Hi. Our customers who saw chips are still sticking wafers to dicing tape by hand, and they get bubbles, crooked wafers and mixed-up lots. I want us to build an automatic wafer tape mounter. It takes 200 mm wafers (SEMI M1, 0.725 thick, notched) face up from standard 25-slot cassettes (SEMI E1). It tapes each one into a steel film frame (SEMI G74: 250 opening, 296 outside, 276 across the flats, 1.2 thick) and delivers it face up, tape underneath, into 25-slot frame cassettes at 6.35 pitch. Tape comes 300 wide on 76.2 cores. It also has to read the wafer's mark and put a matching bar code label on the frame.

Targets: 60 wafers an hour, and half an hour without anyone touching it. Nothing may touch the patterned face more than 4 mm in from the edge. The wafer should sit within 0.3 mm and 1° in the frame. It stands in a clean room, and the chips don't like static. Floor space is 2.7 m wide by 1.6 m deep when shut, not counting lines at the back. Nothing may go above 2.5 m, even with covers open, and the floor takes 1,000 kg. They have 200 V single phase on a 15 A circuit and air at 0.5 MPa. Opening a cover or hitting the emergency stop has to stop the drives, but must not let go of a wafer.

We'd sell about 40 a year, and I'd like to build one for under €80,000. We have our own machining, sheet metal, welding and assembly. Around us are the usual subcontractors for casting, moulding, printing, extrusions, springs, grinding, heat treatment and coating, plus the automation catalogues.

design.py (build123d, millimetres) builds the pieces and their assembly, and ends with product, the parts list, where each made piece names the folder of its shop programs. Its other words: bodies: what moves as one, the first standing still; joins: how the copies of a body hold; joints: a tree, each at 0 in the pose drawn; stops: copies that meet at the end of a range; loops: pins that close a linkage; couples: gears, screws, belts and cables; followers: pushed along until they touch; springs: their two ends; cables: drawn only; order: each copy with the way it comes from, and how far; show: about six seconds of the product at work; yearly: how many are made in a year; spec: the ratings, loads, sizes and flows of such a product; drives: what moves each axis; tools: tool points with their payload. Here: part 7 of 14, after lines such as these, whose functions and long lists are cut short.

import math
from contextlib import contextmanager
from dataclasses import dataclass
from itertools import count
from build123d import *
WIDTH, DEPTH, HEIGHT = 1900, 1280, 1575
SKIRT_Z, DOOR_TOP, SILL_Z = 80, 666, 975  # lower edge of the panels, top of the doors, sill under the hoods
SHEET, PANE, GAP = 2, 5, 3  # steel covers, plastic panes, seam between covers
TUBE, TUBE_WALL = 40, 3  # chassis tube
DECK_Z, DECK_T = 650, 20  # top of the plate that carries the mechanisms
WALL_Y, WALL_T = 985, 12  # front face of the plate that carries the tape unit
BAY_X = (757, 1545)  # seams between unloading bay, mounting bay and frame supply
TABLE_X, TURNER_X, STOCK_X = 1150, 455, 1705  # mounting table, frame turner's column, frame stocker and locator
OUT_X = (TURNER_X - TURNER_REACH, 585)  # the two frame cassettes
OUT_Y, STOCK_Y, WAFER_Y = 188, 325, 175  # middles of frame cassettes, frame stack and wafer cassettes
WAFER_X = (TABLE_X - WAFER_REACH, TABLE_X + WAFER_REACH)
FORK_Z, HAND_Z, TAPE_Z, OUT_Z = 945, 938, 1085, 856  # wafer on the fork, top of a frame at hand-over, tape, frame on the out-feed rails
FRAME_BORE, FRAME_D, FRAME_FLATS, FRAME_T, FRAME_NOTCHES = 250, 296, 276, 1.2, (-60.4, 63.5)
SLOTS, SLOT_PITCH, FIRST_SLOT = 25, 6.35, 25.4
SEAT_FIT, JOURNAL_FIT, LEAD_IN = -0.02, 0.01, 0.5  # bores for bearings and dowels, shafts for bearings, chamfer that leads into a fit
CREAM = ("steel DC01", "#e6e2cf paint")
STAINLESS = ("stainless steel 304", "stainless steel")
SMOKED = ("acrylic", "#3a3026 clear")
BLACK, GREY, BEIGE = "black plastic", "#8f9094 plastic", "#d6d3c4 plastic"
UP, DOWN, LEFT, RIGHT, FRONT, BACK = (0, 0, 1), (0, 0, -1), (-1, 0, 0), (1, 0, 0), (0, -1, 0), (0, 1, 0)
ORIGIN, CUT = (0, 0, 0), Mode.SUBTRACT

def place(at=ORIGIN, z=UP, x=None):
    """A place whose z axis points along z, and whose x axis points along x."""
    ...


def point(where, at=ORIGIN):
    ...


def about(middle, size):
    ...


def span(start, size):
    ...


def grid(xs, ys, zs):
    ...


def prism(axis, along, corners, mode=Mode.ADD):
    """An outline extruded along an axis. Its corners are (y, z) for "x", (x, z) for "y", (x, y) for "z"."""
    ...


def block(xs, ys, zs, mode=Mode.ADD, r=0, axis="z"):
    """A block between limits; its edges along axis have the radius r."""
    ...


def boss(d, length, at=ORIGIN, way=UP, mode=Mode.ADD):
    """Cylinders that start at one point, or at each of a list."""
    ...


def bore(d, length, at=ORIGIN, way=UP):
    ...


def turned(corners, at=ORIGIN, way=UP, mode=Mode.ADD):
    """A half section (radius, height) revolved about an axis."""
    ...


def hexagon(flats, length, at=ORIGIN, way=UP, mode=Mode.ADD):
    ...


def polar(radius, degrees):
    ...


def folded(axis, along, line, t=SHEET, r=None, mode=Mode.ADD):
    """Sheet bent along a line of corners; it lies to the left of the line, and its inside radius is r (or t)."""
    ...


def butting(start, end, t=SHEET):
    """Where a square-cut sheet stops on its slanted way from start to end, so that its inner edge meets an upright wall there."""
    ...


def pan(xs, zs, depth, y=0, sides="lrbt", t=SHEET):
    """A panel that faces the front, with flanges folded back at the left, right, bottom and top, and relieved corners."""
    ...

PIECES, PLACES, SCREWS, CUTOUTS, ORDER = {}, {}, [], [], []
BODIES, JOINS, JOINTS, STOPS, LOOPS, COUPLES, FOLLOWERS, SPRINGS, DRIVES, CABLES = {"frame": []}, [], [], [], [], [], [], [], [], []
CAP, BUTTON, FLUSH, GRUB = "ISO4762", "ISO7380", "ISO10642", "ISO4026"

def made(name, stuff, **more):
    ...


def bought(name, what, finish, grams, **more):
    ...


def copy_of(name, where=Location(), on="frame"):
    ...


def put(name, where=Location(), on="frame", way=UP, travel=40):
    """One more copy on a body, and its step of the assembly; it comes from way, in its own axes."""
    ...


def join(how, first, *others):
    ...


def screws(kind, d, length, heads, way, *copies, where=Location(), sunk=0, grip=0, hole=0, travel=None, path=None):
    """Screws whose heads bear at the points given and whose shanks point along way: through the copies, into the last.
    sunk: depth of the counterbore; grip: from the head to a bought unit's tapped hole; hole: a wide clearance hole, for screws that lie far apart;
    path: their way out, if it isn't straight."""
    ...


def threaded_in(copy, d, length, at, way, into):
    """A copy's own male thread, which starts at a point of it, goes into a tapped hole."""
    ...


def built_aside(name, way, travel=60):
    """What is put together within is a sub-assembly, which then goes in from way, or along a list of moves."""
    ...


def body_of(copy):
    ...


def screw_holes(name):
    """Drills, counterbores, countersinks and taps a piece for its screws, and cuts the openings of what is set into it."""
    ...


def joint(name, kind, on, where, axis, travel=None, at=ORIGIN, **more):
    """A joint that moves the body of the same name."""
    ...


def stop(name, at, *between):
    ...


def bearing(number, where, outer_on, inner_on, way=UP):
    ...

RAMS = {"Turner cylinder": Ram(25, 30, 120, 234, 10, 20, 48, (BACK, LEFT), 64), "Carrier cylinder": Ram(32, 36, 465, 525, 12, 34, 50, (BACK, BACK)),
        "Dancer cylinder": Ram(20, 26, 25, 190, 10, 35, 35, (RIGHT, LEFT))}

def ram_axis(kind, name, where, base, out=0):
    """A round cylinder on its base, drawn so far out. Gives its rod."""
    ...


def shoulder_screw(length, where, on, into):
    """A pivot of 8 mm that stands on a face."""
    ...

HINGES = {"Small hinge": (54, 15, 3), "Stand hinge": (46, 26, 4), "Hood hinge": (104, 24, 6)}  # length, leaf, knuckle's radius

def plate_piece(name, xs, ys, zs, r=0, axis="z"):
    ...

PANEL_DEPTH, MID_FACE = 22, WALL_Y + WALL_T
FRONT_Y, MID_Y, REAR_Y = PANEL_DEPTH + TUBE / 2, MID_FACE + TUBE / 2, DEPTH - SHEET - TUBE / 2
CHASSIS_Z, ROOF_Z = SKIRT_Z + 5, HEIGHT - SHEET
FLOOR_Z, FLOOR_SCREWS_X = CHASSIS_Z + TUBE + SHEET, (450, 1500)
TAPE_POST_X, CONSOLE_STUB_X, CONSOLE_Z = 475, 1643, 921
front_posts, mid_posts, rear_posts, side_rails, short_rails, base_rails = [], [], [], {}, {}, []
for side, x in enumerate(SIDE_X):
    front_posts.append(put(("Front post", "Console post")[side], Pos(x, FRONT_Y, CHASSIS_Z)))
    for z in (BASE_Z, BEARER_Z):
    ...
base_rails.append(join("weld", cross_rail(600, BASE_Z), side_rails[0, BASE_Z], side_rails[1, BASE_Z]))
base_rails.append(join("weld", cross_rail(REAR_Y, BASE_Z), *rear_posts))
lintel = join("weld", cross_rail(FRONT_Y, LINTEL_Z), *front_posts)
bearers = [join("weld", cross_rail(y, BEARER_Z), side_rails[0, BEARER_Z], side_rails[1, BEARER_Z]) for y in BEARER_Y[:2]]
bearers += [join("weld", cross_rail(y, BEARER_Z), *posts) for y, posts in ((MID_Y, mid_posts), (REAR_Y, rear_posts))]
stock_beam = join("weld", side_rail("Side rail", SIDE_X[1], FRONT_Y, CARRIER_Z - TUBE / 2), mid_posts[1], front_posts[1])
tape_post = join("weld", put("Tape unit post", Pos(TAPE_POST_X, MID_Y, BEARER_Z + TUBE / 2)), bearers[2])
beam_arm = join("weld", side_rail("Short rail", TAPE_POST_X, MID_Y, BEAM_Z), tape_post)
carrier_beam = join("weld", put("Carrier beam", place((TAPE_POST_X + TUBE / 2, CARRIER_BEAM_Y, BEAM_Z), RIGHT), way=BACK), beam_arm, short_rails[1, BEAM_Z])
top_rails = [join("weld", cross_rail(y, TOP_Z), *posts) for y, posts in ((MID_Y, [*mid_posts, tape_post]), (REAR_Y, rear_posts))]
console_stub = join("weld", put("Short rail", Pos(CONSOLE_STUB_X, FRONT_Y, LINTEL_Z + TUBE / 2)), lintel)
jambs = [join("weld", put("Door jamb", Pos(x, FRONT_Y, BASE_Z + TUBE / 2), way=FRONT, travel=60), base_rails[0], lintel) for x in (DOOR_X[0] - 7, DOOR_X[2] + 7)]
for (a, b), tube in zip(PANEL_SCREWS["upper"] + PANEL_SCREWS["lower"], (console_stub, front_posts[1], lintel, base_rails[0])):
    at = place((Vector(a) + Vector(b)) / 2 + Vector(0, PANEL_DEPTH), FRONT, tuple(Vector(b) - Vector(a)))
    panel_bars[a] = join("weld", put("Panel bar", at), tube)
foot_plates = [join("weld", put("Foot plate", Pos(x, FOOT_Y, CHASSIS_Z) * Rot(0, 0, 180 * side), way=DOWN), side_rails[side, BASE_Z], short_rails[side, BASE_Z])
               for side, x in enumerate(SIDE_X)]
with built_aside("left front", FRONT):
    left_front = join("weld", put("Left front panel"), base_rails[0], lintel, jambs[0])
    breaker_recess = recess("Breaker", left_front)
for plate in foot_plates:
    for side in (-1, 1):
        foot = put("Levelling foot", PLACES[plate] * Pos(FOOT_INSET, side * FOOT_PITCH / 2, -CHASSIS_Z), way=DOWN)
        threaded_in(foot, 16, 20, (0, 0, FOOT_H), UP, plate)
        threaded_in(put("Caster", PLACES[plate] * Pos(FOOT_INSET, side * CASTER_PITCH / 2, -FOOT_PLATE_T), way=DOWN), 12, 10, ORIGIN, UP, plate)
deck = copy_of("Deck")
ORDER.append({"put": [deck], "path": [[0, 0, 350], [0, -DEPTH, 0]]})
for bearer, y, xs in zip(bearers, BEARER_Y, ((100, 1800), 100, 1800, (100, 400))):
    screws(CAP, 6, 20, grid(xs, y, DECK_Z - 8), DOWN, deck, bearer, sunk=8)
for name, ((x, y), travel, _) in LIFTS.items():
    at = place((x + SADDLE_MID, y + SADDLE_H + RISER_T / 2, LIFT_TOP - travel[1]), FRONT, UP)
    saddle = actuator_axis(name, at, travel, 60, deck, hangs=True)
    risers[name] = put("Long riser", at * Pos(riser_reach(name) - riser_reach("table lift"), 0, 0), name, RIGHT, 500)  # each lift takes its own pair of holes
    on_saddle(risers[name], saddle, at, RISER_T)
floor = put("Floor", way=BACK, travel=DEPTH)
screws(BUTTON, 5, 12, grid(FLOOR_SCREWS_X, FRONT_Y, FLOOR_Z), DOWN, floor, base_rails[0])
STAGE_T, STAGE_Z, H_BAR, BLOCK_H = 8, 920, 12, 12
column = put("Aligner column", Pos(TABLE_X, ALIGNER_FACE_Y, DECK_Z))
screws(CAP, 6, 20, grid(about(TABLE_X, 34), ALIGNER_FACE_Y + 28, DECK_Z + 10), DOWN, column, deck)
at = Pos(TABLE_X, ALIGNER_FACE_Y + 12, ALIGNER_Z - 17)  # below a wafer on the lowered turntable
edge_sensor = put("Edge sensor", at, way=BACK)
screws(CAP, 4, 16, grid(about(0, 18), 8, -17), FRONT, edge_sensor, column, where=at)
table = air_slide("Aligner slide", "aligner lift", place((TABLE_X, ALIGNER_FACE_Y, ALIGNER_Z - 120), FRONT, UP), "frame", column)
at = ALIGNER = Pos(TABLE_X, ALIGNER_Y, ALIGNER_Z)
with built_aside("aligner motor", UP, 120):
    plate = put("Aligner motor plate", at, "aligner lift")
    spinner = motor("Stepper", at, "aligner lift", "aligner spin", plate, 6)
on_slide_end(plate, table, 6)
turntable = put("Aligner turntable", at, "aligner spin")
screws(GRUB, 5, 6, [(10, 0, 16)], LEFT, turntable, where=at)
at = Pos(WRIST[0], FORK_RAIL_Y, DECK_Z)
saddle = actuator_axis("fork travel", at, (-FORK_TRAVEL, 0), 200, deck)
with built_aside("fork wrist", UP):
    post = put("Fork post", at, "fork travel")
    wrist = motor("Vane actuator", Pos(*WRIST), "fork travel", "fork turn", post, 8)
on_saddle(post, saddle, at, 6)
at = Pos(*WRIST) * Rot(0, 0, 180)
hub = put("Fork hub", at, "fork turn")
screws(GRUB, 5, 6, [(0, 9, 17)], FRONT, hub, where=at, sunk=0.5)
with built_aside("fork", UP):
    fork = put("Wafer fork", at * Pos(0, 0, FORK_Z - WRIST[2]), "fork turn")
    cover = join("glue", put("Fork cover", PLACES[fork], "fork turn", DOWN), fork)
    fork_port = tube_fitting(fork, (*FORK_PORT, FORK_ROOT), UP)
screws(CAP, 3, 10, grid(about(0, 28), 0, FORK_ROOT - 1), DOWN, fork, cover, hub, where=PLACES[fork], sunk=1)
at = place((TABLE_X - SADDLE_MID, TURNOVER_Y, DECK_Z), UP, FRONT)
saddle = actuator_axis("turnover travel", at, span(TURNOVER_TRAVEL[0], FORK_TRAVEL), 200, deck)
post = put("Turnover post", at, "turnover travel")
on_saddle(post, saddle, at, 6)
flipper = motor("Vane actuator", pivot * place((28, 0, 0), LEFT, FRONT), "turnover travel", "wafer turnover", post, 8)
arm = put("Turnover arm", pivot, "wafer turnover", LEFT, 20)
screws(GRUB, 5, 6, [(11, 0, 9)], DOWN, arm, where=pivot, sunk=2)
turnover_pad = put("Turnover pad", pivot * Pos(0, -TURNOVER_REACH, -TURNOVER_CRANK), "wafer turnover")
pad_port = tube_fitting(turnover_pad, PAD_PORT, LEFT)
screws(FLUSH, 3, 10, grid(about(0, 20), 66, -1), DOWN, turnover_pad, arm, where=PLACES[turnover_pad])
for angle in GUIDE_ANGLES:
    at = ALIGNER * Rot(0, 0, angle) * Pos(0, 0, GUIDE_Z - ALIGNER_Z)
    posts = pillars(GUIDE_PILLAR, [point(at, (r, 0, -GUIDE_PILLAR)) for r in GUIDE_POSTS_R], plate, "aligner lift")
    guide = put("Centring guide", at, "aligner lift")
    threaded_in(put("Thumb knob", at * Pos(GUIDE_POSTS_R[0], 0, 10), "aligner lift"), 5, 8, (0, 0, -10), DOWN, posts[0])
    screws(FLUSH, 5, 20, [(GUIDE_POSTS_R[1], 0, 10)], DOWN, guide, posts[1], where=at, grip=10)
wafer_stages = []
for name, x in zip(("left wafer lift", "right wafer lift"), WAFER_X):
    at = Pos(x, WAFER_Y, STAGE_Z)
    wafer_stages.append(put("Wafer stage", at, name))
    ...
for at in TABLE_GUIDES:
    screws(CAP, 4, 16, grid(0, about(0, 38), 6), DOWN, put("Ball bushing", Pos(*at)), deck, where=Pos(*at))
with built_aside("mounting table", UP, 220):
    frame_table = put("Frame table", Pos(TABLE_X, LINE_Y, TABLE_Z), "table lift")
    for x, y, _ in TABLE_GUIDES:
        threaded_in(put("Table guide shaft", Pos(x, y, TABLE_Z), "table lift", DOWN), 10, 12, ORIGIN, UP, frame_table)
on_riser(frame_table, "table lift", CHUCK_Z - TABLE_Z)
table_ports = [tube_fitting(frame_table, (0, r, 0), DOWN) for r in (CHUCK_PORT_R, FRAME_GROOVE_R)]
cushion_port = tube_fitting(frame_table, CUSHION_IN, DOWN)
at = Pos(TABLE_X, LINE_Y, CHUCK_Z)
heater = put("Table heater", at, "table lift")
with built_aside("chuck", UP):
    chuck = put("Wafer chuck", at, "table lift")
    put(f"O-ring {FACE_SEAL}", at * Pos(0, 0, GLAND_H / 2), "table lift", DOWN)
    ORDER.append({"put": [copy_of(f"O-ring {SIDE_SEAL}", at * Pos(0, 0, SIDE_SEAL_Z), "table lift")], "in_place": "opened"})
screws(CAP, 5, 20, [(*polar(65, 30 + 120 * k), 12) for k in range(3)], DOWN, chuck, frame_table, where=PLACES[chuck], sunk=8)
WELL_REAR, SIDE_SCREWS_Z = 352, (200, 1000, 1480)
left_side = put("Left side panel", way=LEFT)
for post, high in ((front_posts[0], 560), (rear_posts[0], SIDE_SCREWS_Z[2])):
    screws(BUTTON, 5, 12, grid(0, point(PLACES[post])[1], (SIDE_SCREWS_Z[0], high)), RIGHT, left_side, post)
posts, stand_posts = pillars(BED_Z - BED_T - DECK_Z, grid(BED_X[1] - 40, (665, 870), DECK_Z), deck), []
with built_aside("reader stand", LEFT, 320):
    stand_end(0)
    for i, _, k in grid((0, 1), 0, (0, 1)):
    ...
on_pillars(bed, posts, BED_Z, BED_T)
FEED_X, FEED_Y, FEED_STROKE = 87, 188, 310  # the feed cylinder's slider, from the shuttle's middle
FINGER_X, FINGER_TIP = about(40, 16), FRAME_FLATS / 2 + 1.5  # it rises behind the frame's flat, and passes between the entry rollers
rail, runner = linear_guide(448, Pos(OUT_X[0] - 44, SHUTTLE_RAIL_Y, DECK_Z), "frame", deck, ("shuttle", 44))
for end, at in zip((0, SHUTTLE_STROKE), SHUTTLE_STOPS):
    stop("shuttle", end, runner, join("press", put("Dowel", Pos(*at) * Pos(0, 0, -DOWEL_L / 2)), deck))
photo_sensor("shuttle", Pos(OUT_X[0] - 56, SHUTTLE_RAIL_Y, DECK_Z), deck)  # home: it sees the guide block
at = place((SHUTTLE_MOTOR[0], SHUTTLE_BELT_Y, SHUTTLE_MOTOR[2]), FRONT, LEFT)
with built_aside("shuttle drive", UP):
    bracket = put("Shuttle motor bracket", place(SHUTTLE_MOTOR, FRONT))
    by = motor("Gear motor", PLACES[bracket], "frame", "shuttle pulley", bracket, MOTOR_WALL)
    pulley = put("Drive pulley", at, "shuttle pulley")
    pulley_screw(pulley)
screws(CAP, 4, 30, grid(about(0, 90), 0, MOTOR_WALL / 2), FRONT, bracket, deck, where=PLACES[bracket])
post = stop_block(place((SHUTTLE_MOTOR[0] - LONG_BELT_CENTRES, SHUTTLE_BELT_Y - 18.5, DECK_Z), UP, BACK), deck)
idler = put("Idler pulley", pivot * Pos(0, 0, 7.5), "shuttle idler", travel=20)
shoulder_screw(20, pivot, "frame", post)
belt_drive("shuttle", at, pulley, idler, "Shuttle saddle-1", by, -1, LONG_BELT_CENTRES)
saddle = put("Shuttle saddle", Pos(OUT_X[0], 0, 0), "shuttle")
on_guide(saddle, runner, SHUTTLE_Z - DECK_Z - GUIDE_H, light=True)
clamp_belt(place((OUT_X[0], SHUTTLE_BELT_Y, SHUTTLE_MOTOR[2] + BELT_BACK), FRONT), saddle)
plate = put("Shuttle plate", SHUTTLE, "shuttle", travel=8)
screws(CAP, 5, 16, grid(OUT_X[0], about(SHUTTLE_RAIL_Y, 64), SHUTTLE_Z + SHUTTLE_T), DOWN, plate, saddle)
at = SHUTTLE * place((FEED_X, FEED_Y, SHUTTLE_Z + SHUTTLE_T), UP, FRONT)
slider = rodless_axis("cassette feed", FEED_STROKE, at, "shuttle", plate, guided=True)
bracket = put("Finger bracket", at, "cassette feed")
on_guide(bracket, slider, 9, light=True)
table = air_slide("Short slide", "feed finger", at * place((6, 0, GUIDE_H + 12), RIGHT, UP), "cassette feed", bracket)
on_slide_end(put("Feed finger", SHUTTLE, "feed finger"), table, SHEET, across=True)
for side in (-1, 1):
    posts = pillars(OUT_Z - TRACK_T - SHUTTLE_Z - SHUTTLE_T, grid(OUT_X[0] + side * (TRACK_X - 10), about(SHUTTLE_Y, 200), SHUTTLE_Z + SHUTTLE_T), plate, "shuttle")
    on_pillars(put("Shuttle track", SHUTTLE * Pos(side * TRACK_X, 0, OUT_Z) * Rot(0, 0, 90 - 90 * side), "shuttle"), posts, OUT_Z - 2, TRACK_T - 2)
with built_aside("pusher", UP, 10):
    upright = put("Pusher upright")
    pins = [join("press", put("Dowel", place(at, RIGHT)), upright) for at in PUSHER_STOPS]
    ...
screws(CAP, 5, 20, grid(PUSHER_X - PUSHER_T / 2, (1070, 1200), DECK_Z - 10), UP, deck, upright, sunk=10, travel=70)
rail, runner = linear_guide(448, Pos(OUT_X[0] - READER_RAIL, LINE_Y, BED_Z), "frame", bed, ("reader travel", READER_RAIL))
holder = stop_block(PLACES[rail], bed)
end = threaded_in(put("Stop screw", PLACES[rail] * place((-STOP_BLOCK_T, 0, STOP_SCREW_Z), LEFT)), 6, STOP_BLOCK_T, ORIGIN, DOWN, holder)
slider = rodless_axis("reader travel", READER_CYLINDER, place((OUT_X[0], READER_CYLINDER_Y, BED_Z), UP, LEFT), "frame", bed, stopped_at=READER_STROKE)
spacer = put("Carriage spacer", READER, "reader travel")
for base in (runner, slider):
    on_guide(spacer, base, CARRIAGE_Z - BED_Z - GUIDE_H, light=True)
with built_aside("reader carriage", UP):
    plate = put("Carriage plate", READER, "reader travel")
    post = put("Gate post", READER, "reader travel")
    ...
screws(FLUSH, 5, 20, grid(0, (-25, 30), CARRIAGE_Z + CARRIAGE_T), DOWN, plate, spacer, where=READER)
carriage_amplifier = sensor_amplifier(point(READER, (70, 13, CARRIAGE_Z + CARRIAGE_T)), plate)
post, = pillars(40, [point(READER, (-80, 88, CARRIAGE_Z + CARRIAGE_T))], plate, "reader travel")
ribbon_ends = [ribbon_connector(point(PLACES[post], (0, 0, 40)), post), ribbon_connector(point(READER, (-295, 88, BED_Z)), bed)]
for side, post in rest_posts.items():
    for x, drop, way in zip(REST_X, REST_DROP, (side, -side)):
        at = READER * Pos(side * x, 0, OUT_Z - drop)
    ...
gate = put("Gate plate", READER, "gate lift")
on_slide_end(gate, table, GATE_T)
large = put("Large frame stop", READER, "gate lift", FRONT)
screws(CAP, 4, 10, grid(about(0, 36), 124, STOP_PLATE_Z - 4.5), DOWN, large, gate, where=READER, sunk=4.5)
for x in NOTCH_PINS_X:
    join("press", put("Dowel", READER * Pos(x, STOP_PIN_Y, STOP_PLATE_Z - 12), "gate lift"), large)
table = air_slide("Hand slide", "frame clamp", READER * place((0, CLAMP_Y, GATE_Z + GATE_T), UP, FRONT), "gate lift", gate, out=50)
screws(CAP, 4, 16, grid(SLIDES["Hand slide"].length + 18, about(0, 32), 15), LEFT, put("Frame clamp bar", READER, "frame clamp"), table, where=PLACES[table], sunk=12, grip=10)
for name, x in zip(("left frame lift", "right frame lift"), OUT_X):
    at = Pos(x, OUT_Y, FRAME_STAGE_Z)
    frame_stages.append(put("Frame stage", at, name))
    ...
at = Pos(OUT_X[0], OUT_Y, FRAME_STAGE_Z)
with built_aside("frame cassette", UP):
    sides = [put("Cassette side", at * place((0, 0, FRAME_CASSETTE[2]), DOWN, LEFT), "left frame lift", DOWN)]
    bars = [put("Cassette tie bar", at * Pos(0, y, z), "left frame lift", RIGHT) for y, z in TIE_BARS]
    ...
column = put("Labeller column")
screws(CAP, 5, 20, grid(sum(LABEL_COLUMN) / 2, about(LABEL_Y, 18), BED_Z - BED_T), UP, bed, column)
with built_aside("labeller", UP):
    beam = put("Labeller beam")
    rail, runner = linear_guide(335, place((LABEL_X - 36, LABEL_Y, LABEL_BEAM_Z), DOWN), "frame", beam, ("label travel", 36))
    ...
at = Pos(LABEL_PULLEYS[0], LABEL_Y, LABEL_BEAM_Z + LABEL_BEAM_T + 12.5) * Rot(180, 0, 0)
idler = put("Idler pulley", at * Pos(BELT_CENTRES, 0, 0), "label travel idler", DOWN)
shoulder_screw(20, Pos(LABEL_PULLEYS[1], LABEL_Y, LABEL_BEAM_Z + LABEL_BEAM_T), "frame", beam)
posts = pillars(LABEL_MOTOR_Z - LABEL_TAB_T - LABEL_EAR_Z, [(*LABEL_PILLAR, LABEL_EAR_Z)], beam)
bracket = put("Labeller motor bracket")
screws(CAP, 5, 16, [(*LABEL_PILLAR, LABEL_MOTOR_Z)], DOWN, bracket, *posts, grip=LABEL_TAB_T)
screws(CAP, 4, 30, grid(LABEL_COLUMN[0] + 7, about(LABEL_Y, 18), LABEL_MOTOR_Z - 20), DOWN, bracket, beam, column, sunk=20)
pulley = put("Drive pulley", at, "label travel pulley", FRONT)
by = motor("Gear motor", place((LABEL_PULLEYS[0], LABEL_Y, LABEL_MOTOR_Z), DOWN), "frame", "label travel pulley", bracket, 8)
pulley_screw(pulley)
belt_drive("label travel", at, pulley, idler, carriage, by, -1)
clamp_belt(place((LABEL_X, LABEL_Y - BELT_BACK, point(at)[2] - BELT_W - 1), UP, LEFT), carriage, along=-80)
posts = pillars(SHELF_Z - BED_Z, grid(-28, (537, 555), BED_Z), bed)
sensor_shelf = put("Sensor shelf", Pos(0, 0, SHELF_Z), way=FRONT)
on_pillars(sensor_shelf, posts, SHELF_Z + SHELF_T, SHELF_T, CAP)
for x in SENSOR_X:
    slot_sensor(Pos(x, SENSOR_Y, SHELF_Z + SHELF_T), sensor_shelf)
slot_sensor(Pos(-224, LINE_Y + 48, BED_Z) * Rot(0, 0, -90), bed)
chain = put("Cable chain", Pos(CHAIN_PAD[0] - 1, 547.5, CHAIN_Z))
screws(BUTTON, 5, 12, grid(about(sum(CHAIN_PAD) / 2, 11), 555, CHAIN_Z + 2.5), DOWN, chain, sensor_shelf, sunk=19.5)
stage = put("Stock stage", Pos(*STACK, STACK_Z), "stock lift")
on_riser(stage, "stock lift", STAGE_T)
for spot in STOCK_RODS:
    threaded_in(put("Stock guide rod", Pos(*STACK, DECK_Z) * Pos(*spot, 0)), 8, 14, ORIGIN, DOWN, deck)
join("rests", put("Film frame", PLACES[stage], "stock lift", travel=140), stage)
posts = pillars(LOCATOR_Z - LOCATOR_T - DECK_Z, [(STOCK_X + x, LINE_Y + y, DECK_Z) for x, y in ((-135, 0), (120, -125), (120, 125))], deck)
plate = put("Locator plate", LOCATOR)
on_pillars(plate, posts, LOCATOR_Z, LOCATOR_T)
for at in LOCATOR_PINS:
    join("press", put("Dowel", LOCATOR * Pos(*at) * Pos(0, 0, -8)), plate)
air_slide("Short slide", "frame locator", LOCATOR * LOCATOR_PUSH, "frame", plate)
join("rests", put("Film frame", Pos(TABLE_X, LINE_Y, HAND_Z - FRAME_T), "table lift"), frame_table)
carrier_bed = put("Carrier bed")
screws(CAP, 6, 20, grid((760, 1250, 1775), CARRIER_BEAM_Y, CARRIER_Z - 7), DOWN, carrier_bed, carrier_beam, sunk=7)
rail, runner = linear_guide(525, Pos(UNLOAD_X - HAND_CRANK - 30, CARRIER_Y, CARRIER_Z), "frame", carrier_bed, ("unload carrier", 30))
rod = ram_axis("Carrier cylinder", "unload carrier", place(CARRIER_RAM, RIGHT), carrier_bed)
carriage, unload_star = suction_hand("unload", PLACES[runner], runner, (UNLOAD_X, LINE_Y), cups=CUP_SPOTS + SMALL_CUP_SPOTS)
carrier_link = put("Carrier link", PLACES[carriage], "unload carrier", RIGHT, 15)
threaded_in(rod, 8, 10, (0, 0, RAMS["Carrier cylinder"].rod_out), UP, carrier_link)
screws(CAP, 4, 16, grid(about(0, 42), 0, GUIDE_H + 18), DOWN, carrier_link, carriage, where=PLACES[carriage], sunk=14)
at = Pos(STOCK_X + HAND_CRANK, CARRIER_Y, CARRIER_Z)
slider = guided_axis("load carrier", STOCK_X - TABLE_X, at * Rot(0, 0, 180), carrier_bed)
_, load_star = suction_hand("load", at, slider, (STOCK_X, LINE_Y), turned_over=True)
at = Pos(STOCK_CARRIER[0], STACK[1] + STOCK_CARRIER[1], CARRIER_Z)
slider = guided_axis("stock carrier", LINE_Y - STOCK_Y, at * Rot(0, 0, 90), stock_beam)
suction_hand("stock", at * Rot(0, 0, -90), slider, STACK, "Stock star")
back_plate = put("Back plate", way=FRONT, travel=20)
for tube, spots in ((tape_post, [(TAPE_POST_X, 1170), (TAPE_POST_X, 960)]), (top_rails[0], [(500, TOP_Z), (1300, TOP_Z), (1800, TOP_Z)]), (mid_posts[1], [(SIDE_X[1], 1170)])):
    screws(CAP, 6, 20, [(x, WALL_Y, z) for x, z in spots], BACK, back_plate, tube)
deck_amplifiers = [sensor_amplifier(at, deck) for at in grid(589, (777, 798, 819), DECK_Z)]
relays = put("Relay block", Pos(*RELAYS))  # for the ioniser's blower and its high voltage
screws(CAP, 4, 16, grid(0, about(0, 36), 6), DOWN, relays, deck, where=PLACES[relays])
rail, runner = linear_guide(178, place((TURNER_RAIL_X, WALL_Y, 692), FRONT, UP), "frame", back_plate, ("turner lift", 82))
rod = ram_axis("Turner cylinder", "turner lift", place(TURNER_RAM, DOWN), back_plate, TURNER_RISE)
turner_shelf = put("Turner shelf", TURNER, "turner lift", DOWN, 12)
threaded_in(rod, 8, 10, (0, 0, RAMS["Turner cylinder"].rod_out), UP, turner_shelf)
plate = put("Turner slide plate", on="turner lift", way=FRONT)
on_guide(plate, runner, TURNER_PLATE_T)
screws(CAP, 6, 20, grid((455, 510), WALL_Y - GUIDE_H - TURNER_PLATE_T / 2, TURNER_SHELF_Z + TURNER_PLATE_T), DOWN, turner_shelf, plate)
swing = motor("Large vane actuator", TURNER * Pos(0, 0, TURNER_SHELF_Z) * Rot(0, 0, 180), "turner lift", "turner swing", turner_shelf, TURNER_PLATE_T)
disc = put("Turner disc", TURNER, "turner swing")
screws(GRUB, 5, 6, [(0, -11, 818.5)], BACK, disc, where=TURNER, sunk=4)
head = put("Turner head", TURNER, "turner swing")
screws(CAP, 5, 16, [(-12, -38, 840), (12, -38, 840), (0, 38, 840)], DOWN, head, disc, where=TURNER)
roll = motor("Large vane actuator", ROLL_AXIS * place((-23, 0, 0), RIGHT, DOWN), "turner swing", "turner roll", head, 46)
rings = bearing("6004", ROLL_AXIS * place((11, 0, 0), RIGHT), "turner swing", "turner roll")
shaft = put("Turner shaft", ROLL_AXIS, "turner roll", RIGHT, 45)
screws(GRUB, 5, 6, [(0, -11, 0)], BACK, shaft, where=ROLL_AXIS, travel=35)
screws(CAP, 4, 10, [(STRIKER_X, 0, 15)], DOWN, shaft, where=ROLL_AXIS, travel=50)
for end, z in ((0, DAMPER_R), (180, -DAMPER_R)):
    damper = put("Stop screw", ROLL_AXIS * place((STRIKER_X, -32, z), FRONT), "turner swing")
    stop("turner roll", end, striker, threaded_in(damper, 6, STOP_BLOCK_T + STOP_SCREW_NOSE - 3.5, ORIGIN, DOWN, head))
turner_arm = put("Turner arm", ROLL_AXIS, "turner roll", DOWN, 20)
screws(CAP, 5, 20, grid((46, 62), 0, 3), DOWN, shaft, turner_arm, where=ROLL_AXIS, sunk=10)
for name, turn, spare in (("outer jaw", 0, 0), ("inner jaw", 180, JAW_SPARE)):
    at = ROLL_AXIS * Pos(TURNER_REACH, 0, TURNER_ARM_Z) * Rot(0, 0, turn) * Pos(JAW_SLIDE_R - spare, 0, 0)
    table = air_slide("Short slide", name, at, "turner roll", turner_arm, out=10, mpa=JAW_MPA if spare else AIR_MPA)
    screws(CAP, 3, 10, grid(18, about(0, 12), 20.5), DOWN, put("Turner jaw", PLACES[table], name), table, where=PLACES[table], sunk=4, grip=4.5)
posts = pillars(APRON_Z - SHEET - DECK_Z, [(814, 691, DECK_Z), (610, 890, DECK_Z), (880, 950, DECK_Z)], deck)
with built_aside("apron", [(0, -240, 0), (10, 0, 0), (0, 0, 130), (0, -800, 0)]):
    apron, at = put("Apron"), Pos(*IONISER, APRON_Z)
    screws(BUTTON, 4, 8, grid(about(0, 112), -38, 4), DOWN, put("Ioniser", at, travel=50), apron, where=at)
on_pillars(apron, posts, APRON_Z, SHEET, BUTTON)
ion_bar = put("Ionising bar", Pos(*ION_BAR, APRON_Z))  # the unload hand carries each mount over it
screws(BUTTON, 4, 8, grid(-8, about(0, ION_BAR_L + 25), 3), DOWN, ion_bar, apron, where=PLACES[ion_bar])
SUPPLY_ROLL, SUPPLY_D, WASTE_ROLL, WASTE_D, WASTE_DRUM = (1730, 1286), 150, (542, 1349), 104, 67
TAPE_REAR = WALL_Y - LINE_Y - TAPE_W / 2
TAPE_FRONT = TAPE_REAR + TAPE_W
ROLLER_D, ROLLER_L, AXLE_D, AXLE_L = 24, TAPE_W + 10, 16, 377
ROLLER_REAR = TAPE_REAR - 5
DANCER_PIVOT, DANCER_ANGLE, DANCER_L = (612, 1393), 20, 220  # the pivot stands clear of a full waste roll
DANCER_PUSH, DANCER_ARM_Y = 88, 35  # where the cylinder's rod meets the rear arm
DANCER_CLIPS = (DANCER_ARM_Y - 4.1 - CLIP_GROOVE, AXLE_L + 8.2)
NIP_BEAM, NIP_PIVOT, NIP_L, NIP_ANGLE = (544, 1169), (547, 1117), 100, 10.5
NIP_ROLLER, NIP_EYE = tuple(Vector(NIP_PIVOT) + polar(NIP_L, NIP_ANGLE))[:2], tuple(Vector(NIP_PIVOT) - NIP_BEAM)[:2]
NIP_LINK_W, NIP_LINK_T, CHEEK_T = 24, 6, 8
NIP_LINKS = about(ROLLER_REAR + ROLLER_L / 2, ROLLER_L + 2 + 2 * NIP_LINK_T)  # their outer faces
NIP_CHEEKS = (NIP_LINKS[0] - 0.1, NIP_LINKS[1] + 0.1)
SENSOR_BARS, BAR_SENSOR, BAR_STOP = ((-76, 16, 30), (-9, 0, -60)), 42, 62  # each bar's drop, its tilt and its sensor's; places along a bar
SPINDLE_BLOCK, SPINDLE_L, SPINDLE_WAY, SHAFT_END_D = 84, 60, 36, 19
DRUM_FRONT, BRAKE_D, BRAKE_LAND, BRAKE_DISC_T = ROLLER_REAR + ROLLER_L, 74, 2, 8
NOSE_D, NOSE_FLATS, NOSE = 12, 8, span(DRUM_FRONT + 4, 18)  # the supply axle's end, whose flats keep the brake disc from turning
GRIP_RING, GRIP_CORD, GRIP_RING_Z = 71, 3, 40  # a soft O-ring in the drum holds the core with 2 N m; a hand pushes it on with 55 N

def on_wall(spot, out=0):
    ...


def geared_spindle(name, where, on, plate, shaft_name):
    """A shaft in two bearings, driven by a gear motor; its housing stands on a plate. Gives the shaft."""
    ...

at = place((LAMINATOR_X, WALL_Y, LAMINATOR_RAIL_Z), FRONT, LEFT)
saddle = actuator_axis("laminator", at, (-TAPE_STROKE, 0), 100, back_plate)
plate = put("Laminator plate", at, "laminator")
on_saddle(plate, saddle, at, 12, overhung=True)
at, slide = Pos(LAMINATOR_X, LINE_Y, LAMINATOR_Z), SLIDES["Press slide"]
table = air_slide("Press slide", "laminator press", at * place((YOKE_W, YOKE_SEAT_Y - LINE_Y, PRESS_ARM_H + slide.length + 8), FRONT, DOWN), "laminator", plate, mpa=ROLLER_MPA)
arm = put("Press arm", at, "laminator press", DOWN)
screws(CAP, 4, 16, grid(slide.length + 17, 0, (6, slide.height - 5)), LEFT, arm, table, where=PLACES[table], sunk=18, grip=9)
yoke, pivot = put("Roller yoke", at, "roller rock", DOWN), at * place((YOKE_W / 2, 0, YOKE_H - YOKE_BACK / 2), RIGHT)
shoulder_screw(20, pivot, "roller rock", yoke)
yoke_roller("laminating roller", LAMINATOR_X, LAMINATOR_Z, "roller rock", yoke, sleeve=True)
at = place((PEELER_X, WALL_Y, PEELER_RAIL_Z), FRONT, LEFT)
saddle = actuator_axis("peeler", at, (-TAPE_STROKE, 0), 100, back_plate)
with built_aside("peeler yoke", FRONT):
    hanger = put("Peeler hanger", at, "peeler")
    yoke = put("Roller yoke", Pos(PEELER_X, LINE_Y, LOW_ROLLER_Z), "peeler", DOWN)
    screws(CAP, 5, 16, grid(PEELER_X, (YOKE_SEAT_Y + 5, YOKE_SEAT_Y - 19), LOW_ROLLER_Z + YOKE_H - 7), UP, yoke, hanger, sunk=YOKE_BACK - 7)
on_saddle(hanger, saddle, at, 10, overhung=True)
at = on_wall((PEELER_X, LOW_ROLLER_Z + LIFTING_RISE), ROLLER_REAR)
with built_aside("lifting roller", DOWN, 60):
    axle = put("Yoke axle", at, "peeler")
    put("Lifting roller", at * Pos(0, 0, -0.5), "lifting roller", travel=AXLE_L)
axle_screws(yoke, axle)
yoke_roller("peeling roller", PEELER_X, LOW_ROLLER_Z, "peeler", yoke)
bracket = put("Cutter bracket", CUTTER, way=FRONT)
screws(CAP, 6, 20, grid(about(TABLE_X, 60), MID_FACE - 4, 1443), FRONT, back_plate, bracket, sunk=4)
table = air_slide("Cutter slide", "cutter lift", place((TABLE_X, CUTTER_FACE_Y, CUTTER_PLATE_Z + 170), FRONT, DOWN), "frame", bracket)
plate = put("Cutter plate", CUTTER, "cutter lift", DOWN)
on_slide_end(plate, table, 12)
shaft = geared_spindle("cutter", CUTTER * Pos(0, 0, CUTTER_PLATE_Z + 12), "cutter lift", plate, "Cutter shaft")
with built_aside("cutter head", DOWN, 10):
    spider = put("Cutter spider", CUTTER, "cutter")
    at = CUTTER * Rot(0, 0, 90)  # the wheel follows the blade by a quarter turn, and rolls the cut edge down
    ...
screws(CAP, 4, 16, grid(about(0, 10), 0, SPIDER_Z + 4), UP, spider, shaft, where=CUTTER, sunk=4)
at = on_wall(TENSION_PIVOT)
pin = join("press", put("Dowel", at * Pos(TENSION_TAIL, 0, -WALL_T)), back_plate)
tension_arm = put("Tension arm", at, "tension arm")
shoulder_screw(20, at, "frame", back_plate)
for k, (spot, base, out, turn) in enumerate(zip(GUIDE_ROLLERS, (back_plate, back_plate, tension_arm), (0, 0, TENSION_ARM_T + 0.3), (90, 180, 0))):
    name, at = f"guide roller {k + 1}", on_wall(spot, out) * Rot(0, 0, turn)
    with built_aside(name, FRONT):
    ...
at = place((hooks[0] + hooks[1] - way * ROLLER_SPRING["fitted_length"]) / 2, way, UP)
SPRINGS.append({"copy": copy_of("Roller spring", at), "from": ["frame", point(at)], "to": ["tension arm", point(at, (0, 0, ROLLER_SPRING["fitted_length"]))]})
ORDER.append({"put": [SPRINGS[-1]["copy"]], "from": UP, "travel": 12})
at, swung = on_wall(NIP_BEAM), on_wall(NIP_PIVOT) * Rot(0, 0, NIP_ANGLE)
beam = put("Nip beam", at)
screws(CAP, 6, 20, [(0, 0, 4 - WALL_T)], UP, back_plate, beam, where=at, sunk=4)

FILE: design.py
with built_aside("nip", FRONT):
    axle = put("Yoke axle", on_wall(NIP_ROLLER, ROLLER_REAR), "nip")
    put("Nip roller", PLACES[axle] * Pos(0, 0, -0.8), "nip roller", travel=AXLE_L)
    nip_links = [put("Nip link", swung * place((0, 0, out), way), "nip") for out, way in zip(NIP_LINKS, (DOWN, UP))]
    for nip_link in nip_links:
        screws(CAP, 5, 16, [(NIP_L, 0, 0)], DOWN, nip_link, axle, where=PLACES[nip_link])
cheek = put("Nip cheek", at)
screws(FLUSH, 5, 20, [(0, 3, NIP_CHEEKS[1] + CHEEK_T)], DOWN, cheek, beam, where=at)
for nip_link in nip_links:
    shoulder_screw(CHEEK_T, PLACES[nip_link], "nip", nip_link)
nip_sensors, nip_range = [], []
for side, (drop, tilt, turn) in zip((-1, 1), SENSOR_BARS):
    with built_aside(f"sensor bar {len(nip_sensors) + 1}", FRONT):
        bar = put("Sensor bar", at * Pos(-6, drop, NIP_CHEEKS[1] + CHEEK_T) * Rot(0, 0, tilt))
        nip_sensors.append(put("Proximity sensor", PLACES[bar] * Pos(BAR_SENSOR, 0, 0) * Rot(0, 0, turn), way=DOWN))
        screws(CAP, 3, 10, [(BAR_SENSOR, 0, 3)], DOWN, bar, nip_sensors[-1], where=PLACES[bar], grip=3)
    screws(CAP, 4, 10, grid((0, 16), 0, 3), DOWN, bar, cheek, where=PLACES[bar])
    screws(CAP, 4, 16, [(BAR_STOP, 0, 3)], DOWN, bar, where=PLACES[bar])
    u, v, _ = point(swung.inverse() * SCREWS[-1].where)
    nip_range.append(round(math.degrees(math.atan2(v, u) - side * math.asin((NIP_LINK_W + 4) / 2 / math.hypot(u, v))), 2))
    stop("nip", nip_range[-1], nip_links[1], SCREWS[-1].copy)
joint("nip", "hinge", "frame", swung, UP, nip_range, (0, 0, NIP_CHEEKS[1] + CHEEK_T / 2), holds_by="load")
joint("nip roller", "hinge", "nip", on_wall(NIP_ROLLER, 200), UP)

at = on_wall(DANCER_PIVOT) * Rot(0, 0, DANCER_ANGLE)
ram = RAMS["Dancer cylinder"]  # drawn out, it holds the dancer off; drawn in, it lets the dancer's bar lean on the web that rises to the waste roll
rod = ram_axis("Dancer cylinder", "dancer cylinder", at * place((-25 - ram.rod_out - ram.stroke, -DANCER_PUSH, DANCER_ARM_Y), RIGHT), back_plate, ram.stroke)
post = threaded_in(put("Dancer post", at), 10, WALL_T, ORIGIN, DOWN, back_plate)
join("snap", put("E-clip", at * Pos(0, 0, DANCER_CLIPS[0]), way=LEFT, travel=20), post)
with built_aside("dancer", FRONT, AXLE_L):
    bar = put("Dancer bar", at * Pos(0, -DANCER_L, DANCER_ARM_Y + 4), "dancer")
    for out, way in ((DANCER_ARM_Y, -1), (AXLE_L + 4, 1)):
        arm = put("Dancer arm", at * Pos(0, 0, out), "dancer", (0, 0, way))
        spots = [(*polar(9, angle), 4 * way) for angle in range(0, 360, 90 if way > 0 else 180)]
        screws(CAP, 4, 16, spots, (0, 0, -way), arm, bar, where=PLACES[arm] * Pos(0, -DANCER_L, 0))
join("snap", put("E-clip", at * Pos(0, 0, DANCER_CLIPS[1]), way=LEFT, travel=20), post)
joint("dancer", "hinge", "frame", at, UP, (-16, 0), (0, 0, DANCER_ARM_Y))
FOLLOWERS.append({"joint": "dancer", "between": ["Dancer arm-1", rod], "toward": -1})

shaft = geared_spindle("waste winder", place((WASTE_ROLL[0], MID_FACE, WASTE_ROLL[1]), BACK), "frame", back_plate, "Winder shaft")
at = on_wall(WASTE_ROLL) * Rot(0, 0, 8)
drum = put("Winder drum", at, "waste winder")
screws(GRUB, 5, 6, [(0, SHAFT_END_D / 2 + 6, 22)], FRONT, drum, where=at, sunk=15 - SHAFT_END_D / 2)
join("press", put("Drum handle", at * Pos(0, 0, TAPE_FRONT + 18), "waste winder"), drum)
join("linked", put("Waste roll", on_wall(WASTE_ROLL, TAPE_REAR), "waste winder"), drum)

at = on_wall(SUPPLY_ROLL, ROLLER_REAR)
with built_aside("supply spindle", FRONT):
    axle = threaded_in(put("Supply axle", on_wall(SUPPLY_ROLL)), 12, WALL_T + 4, ORIGIN, DOWN, back_plate)
    rear = bearing("6004", at, "tape supply", "frame", DOWN)
    drum = put("Supply drum", at, "tape supply")
    front = bearing("6004", at * Pos(0, 0, ROLLER_L - 12), "tape supply", "frame")
grip_ring = copy_of(f"O-ring {GRIP_RING}", at * Pos(0, 0, GRIP_RING_Z), "tape supply")
ORDER.append({"put": [grip_ring], "in_place": "opened"})
join("press", put("Tape roll", on_wall(SUPPLY_ROLL, TAPE_REAR), "tape supply"), grip_ring)
join("press", drum, rear[0], front[0])
join("press", axle, rear[1], front[1])
brake_disc = put("Brake disc", on_wall(SUPPLY_ROLL, DRUM_FRONT + BRAKE_LAND))
put("Brake spring", PLACES[brake_disc] * Pos(0, 0, BRAKE_DISC_T))
threaded_in(put("Thumb knob", on_wall(SUPPLY_ROLL, NOSE[1])), 5, 18, ORIGIN, DOWN, axle)
joint("tape supply", "hinge", "frame", at, UP, at=(0, 0, 6), holds_by=[brake_disc, drum])
ORDER.append({"put": [copy_of("Tape web")], "in_place": "threaded"})
at = Pos(WAFER_X[0], WAFER_Y, STAGE_Z)
wafer_cassette = join("rests", put("Wafer cassette", at, "left wafer lift"), wafer_stages[0])
join("rests", put("Wafer", at * Pos(0, 0, FIRST_SLOT - 0.4 + 12 * SLOT_PITCH), "left wafer lift", RIGHT, 210), wafer_cassette)

# ================================================================ electrical and air panel in the base, which faces the back panels
GEAR_X, GEAR_Y, GEAR_TOP = (380, 1570), 1060, 580
DIN_Z, DIN_H, DIN_X = (432, 242), 7.5, (GEAR_X[0] + 10, GEAR_X[1] - 10)
DUCT_Z, DUCT_H, DUCT_DEPTH = (555, 329, 155), 40, 60  # above, between and below the rails
DUCT_SLOTS = range(DIN_X[0] + 15, DIN_X[1] - 10, 15)
SUPPLY_GAP = 7.5  # for cooling air, each side of the power supply
GEAR = {  # what it is, width, height, depth, grams, finish
    "Contactor": ("contactor 4 poles 20 A, coil 24 V", 45, 80, 85, 350, GREY),
    "Safety relay": ("safety relay, 2 channels, 24 V", 23, 100, 110, 200, "#e0b81c plastic"),
    "Power supply": ("switching power supply 200 V to 24 V 480 W", 85, 125, 125, 1500, "aluminium"),
    "Controller": ("programmable controller, 160 inputs and outputs, 14 pulse axes, 24 V", 420, 100, 90, 2800, BEIGE),
    "Terminal strip": ("100 three-level terminal blocks 2.5 mm2, with fused and earth terminals and end brackets", 520, 80, 60, 1500, GREY),
    "Motor controller": ("drive for 8 stepper or DC gear motors, 24 V 2 A each", 270, 110, 100, 1850, "black paint"),
    "Valve island": ("manifold of 28 double-solenoid valves 5/2 in two pressure zones, with four regulator plates, and a 0.4 restrictor and 0.01 um filter for the chuck's air cushion, 24 V 0.4 W each", 325, 90, 60, 2200, "#d9d9d4 plastic"),
    "Ejector block": ("manifold of 9 vacuum ejectors with valves and filters, 24 V", 130, 90, 70, 900, "#d9d9d4 plastic"),
    "Dump valve": ("monitored safety exhaust valve 3/2 G1/4 with soft start and silencer, normally closed, 24 V 2 W", 60, 70, 90, 600, "aluminium")}
GEAR_ROWS = (("Contactor", "Safety relay", "Power supply", "Controller", "Terminal strip"),
             ("Motor controller",) * 2 + ("Valve island", "Ejector block", "Dump valve"))


@made("Gear plate", ("galvanised steel DX51D", "zinc steel"))
def make_gear_plate():
    with BuildPart() as p:
        folded("x", GEAR_X, [(GEAR_Y - 22, GEAR_TOP - SHEET), (GEAR_Y - SHEET, GEAR_TOP - SHEET), (GEAR_Y - SHEET, FLOOR_Z), (REAR_Y + 12, FLOOR_Z)])
        screw_holes("Gear plate")
    return p.part


@bought("Top-hat rail", "top-hat rail 35 x 7.5, 1170 long, EN 60715", "zinc steel", 400)
def make_top_hat_rail():
    with BuildPart() as p:
        folded("x", DIN_X, [(-17.5, DIN_H - 1), (-13.5, DIN_H - 1), (-13.5, 0), (13.5, 0), (13.5, DIN_H - 1), (17.5, DIN_H - 1)], 1, 0.5)
        screw_holes("Top-hat rail")
    return p.part


def make_rail_unit(name):
    _, width, height, depth = GEAR[name][:4]
    with BuildPart() as p:
        prism("x", about(0, width), [(-height / 2, DIN_H), (height / 2, DIN_H), (height / 2, 0.7 * depth), (height / 2 - 12, 0.7 * depth), (height / 2 - 12, depth),
                                     (12 - height / 2, depth), (12 - height / 2, 0.7 * depth), (-height / 2, 0.7 * depth)])
        with Locations((0, 0, depth)), GridLocations(30, 0, max(1, width // 30 - 1), 1):
            Box(1.5, height, 4, mode=CUT)
        for side in (-1, 1):  # clips round the rail's edges
            prism("x", about(0, width), [(side * y, z) for y, z in ((17.5, DIN_H), (17.5, DIN_H - 1), (16.8, DIN_H - 1), (18, DIN_H - 4), (19, DIN_H - 4), (19, DIN_H))])
    return p.part


for name, (what, _, _, _, grams, finish) in GEAR.items():
    bought(name, f"{what}, with rail clip", finish, grams)(lambda n=name: make_rail_unit(n))


@bought("Wiring duct", "slotted wiring duct 50 x 60 with lid, self-adhesive, 1170 long", GREY, 520, material="PVC")
def make_wiring_duct():
    with BuildPart() as p:
        block(DIN_X, about(0, DUCT_H), (0, DUCT_DEPTH))
        block(DIN_X, about(0, DUCT_H - 3), (2, DUCT_DEPTH - 2), CUT)
        with Locations(*grid(DUCT_SLOTS, 0, DUCT_DEPTH / 2)):
            Box(9, DUCT_H, DUCT_DEPTH - 10, mode=CUT)
    return p.part


EARTH_LUG = (0, -16, 1.5)


@bought("Earth stud", "earthing weld stud M5 with toothed washer, ring terminal and nut", "zinc steel", 6, material="mild steel S235")
def make_earth_stud():
    with BuildPart() as p:
        boss(14, 2)
        block(about(0, 5), (EARTH_LUG[1], 0), (0.5, 2))
        hexagon(8, 6)
        boss(5, 10)
    return p.part


def earth_stud(where, base):
    return join("weld", put("Earth stud", where, body_of(base), travel=12), base)


def on_gear_plate(x, z):
    return place((x, GEAR_Y, z), BACK)


with built_aside("gear panel", [(0, 0, 6), (0, 320, 0)]):
    gear_plate = put("Gear plate")
    main_earth = earth_stud(on_gear_plate(GEAR_X[0] + 20, 500) * Rot(0, 0, -90), gear_plate)
    for z in DUCT_Z:
        join("glue", put("Wiring duct", on_gear_plate(0, z)), gear_plate)
    for z, units in zip(DIN_Z, GEAR_ROWS):
        rail, x = put("Top-hat rail", on_gear_plate(0, z)), DIN_X[0] + 23
        screws(BUTTON, 4, 8, grid(about(sum(DIN_X) / 2, 0.6 * (DIN_X[1] - DIN_X[0])), 0, 1), DOWN, rail, gear_plate, where=PLACES[rail])
        for name in units:
            width = GEAR[name][1] + 2 * SUPPLY_GAP * (name == "Power supply")
            join("clamp", put(name, on_gear_plate(x + width / 2, z), way=RIGHT, travel=DIN_X[1] + 5 - x), rail)  # by its sprung clip
            x += width
screws(BUTTON, 5, 12, grid(FLOOR_SCREWS_X, REAR_Y, FLOOR_Z + SHEET), DOWN, gear_plate, floor, base_rails[2])
screws(BUTTON, 4, 8, grid(FLOOR_SCREWS_X, GEAR_Y + 130, FLOOR_Z + SHEET), DOWN, gear_plate, floor)

# ================================================================ inner covers
WELL_LOW, WELL_X = 690, ((20, 403), (425, 748))
WELL_NOTCH = (325, 760)  # clears the feed cylinder
ENTRY_X, ENTRY_L, ENTRY_D, ENTRY_JOURNAL, ENTRY_LUG, ENTRY_OUT = 100, 73, 12, 4.2, 5, 8.5  # two rollers bear the frame between shuttle and cassette
MOUTH_H = 12
WELL_SCREWS = grid((394, 757), 0, (703, 947))
WAFER_COVER_Z, WAFER_COVER_Y, CHANNEL_X = 985, (305, 600), (1082, 1220)
SIGHT_WINDOW = ((1366, 1470), (374, 533))
SIGHT_PANE_Y = 316
COVER_NOSE_SLANT, COVER_NOSE_DEPTH, COVER_NOSE_LOW = (1303, 1328), 19, 860

PARTITION_X, PARTITION_Y, PARTITION_Z = BAY_X[0] - 1, 462, 1187
BAY_WALL_X, BAY_WALL_Y = BAY_X[1] + 1, 600
CONSOLE_SLOPE, CONSOLE_REAR = ((0, 991), (152, 1052)), 176
SHOULDER_Z, LID_TOP, HOUSING_Y, HOUSING_SEAM_Y = CONSOLE_SLOPE[1][1], 1085, 490, 590
AMBER_Y, AMBER_TOP, TAPE_SILL_Z, TAPE_SWITCH_Z = HOUSING_Y - PANE, 1582, LID_TOP + 3, 1150
SILL_TAB = (SHOULDER_Z + 8, TAPE_SILL_Z - 8)  # goes into a slot of the side panel
REAR_OPENING, SCREEN_TOP = ((80, 380), 1110), 1145
GUARD_Y, GUARD_LOW, GUARD_NOTCH = 470, 1180, (about(TABLE_X, 220), 1361)
GUARD_MID, GUARD_W, GUARD_T, GUARD_HINGE_Z, GUARD_OPEN = (PARTITION_X + SHEET + BAY_WALL_X) / 2, 730, 3, 1541, 163
LATCH_Z, LATCH_W, LATCH_BOLT, LATCH_THROW = 1209, 16, (14, 5), 10
HOOD_HINGE_Y, STRUT_FOOT, STRUT_BLOCK = 631, (768, 1232), 27
ROOF_FRONT, ROOF_FLANGE = HOOD_HINGE_Y + GAP / 2, 40  # the roof is folded down under the hinges, and screwed there to the walls on which the struts stand
LEFT_WALL_Y, LEFT_WALL_Z = ROOF_FRONT + SHEET, 990
ROOF_TAB_Y, ROOF_TAB_W, ROOF_TIE_Z = span(ROOF_FRONT + 6, 60), 22, HEIGHT - 24
STRUT_HEAD, HOOD_OPEN, STRUT_BARREL = (590, 1500), 95, 190
HOOD_AXIS = Vector(HOOD_HINGE_Y, HEIGHT + HINGES["Hood hinge"][2] + 0.1)
STRUT_SHUT = math.dist(STRUT_FOOT, STRUT_HEAD)
STRUT_STROKE = (HOOD_AXIS + (Vector(*STRUT_HEAD) - HOOD_AXIS).rotate(Axis.Z, -HOOD_OPEN) - Vector(*STRUT_FOOT)).length - STRUT_SHUT


def well_piece(name, plan):
    with BuildPart() as p:
        folded("z", (WELL_LOW, SILL_Z - SHEET), plan)
        block((0, BAY_X[0] + 20), (0, 6), (SILL_Z - 6, SILL_Z), CUT)
        block((0, BAY_X[0]), (WELL_NOTCH[0], 360), (WELL_LOW, WELL_NOTCH[1]), CUT)
        for x in OUT_X:
            block(about(x, FRAME_FLATS + 10), (345, 360), about(OUT_Z, MOUTH_H), CUT, r=0.8, axis="y")
            left, right, far = x + FINGER_X[0] - 3, x + FINGER_X[1] + 3, x + FEED_X + 26  # way of the feed finger
            prism("y", (345, 360), [(left, WELL_LOW), (far, WELL_LOW), (far, OUT_Z - 34), (right, OUT_Z - 34), (right, OUT_Z), (left, OUT_Z)], CUT)
        screw_holes(name)
    return p.part


@made("Left well", CREAM)
def make_left_well():
    x0, x1 = WELL_X[0]
    return well_piece("Left well", [(x1 - 18, SHEET), (x1 + SHEET, SHEET), (x1 + SHEET, WELL_REAR + SHEET), (x0, WELL_REAR + SHEET)])


@made("Right well", CREAM)
def make_right_well():
    x1 = WELL_X[1][1]
    return well_piece("Right well", [(WELL_X[0][1] + SHEET, WELL_REAR), (x1, WELL_REAR), (x1, SHEET), (x1 + 20, SHEET)])


@made("Entry roller", STAINLESS)
def make_entry_roller():
    end, r, journal = ENTRY_L / 2, ENTRY_D / 2, ENTRY_JOURNAL / 2 - 0.05
    half = [(0, end + ENTRY_LUG), (journal, end + ENTRY_LUG), (journal, end), (r - LEAD_IN, end), (r, end - LEAD_IN)]
    with BuildPart() as p:
        turned(half + [(x, -z) for x, z in half[::-1]])
    return p.part


@made("Entry bracket", ("acetal (POM)", BLACK))
def make_entry_bracket():
    """Drawn about its roller, which lies in the slots of its cheeks; its lip rests on the edge of the well's mouth."""
    gap, sill = ENTRY_L + 0.6, (ENTRY_D - MOUTH_H) / 2
    with BuildPart() as p:
        prism("x", about(0, gap + 2 * ENTRY_LUG), [(-7, 4, 2), (-7, -15, 3), (ENTRY_OUT - 7, -24), (ENTRY_OUT, -24), (ENTRY_OUT, sill), (ENTRY_OUT + SHEET, sill), (ENTRY_OUT + SHEET, 4)])
        block(about(0, gap), (-10, ENTRY_OUT - 7), (-30, 10), CUT)
        block(about(0, gap), (-10, ENTRY_OUT - 2), (-13, 20), CUT, r=6.5, axis="y")
        block(about(0, 100), about(0, ENTRY_JOURNAL), (0.05 - ENTRY_JOURNAL / 2, 10), CUT)
        screw_holes("Entry bracket")
    return p.part


@made("Well rim", CREAM)
def make_well_rim():
    top = span(SILL_Z, -SHEET)
    with BuildPart() as p:
        block((0, BAY_X[0] + 12), (PANEL_DEPTH + 0.5, WELL_REAR + 22), top, r=2)
        for x0, x1 in ((60, WELL_X[0][1]), WELL_X[1]):
            block((x0, x1), (38, WELL_REAR), top, CUT, r=8)
        left, right = WELL_X[0][1], WELL_X[1][0]  # the web between the wells widens at the front
        prism("z", top, [(left - 8, 30), (right + 8, 30), (right + 8, 104), (right, 112), (left, 112), (left - 8, 104)])
        bore(22, SHEET, (28, 206, SILL_Z), DOWN)
        bore(5, SHEET, grid(28, about(206, 52), SILL_Z), DOWN)
        bore(3, SHEET, grid((WELL_X[0][1] + WELL_X[1][0]) / 2, (55, WELL_REAR - 15), SILL_Z), DOWN)
    return p.part


def wafer_cover(name, xs):
    (front, rear), top = WAFER_COVER_Y, WAFER_COVER_Z
    with BuildPart() as p:
        folded("x", xs, [(rear, top - 15), (rear, top), (front, top), (front, DECK_Z + SHEET), (front - 17, DECK_Z + SHEET)])
        if xs[0] > TABLE_X:
            block(*SIGHT_WINDOW, span(top, -SHEET), CUT, r=3)
        else:
            block((xs[0] - 10, 822), (530, rear + 10), span(top, -20), CUT, r=5)  # the frame turner swings through here
        screw_holes(name)
    return p.part


@made("Left wafer cover", CREAM)
def make_left_wafer_cover():
    return wafer_cover("Left wafer cover", (BAY_X[0] + 15, CHANNEL_X[0]))


@made("Right wafer cover", CREAM)
def make_right_wafer_cover():
    return wafer_cover("Right wafer cover", (CHANNEL_X[1], BAY_X[1] - 1))


@made("Cover nose", CREAM)
def make_cover_nose():
    rear, top = WAFER_COVER_Y[0], WAFER_COVER_Z
    front, (tip, knee), edge = rear - COVER_NOSE_DEPTH, COVER_NOSE_SLANT, 2 * SHEET + 0.5
    with BuildPart() as p:
        pan((knee + edge, BAY_X[1] - 1), (COVER_NOSE_LOW, top), COVER_NOSE_DEPTH, front, "rt")
        folded("z", (COVER_NOSE_LOW, top - edge), [butting((front, knee), (rear, tip))[::-1], (knee, front), (knee + edge, front)])
        prism("z", span(top, -SHEET), [(knee + edge, front + edge), (knee + edge, rear), (tip, rear), (tip, rear - 1), (knee - 6, front + edge)])
    return p.part


@made("Sight pane", SMOKED)
def make_sight_pane():
    (left, right), (_, rear) = SIGHT_WINDOW
    return plate_piece("Sight pane", (left - 14, right + 14), (SIGHT_PANE_Y, rear + 14), span(WAFER_COVER_Z - SHEET, -PANE), 3)


@made("Bay wall", CREAM)
def make_bay_wall():
    across = span(BAY_WALL_X, SHEET)
    with BuildPart() as p:
        prism("x", across, [(66, 690), (66, 925), (4, 925), (4, CONSOLE_SLOPE[0][1] - 2), (152, SHOULDER_Z - 1), (BAY_WALL_Y, SHOULDER_Z - 1), (BAY_WALL_Y, 690)])
        folded("y", (350, BAY_WALL_Y), [(BAY_WALL_X - 28, DECK_Z), (across[1], DECK_Z), (across[1], 690)])
        screw_holes("Bay wall")
    return p.part


@made("Rear wall", CREAM)
def make_rear_wall():
    with BuildPart() as p:
        block((SHEET + 0.5, TAPE_POST_X - TUBE / 2 - 0.5), span(MID_FACE, -SHEET), (DECK_Z + 5, ROOF_Z))
        block(REAR_OPENING[0], span(MID_FACE, -SHEET), (DECK_Z - 20, REAR_OPENING[1]), CUT, r=10, axis="y")
        screw_holes("Rear wall")
    return p.part


@made("Left wall", CREAM)
def make_left_wall():
    with BuildPart() as p:
        pan((SHEET - MID_FACE, -LEFT_WALL_Y), (LEFT_WALL_Z, ROOF_Z - SHEET), PANEL_DEPTH, sides="lrb")
        screw_holes("Left wall")
    return p.part


def roof_tab(x):
    """A tab that is folded from a wall's top edge for the roof's screw, between reliefs; the front one takes the roof's flange."""
    low = ROOF_Z - 8
    block(span(x, SHEET), (ROOF_FRONT - 0.5, ROOF_TAB_Y[1] + 3), (low, ROOF_Z), CUT)
    folded("y", ROOF_TAB_Y, [(x + ROOF_TAB_W, ROOF_Z), (x, ROOF_Z), (x, low)])
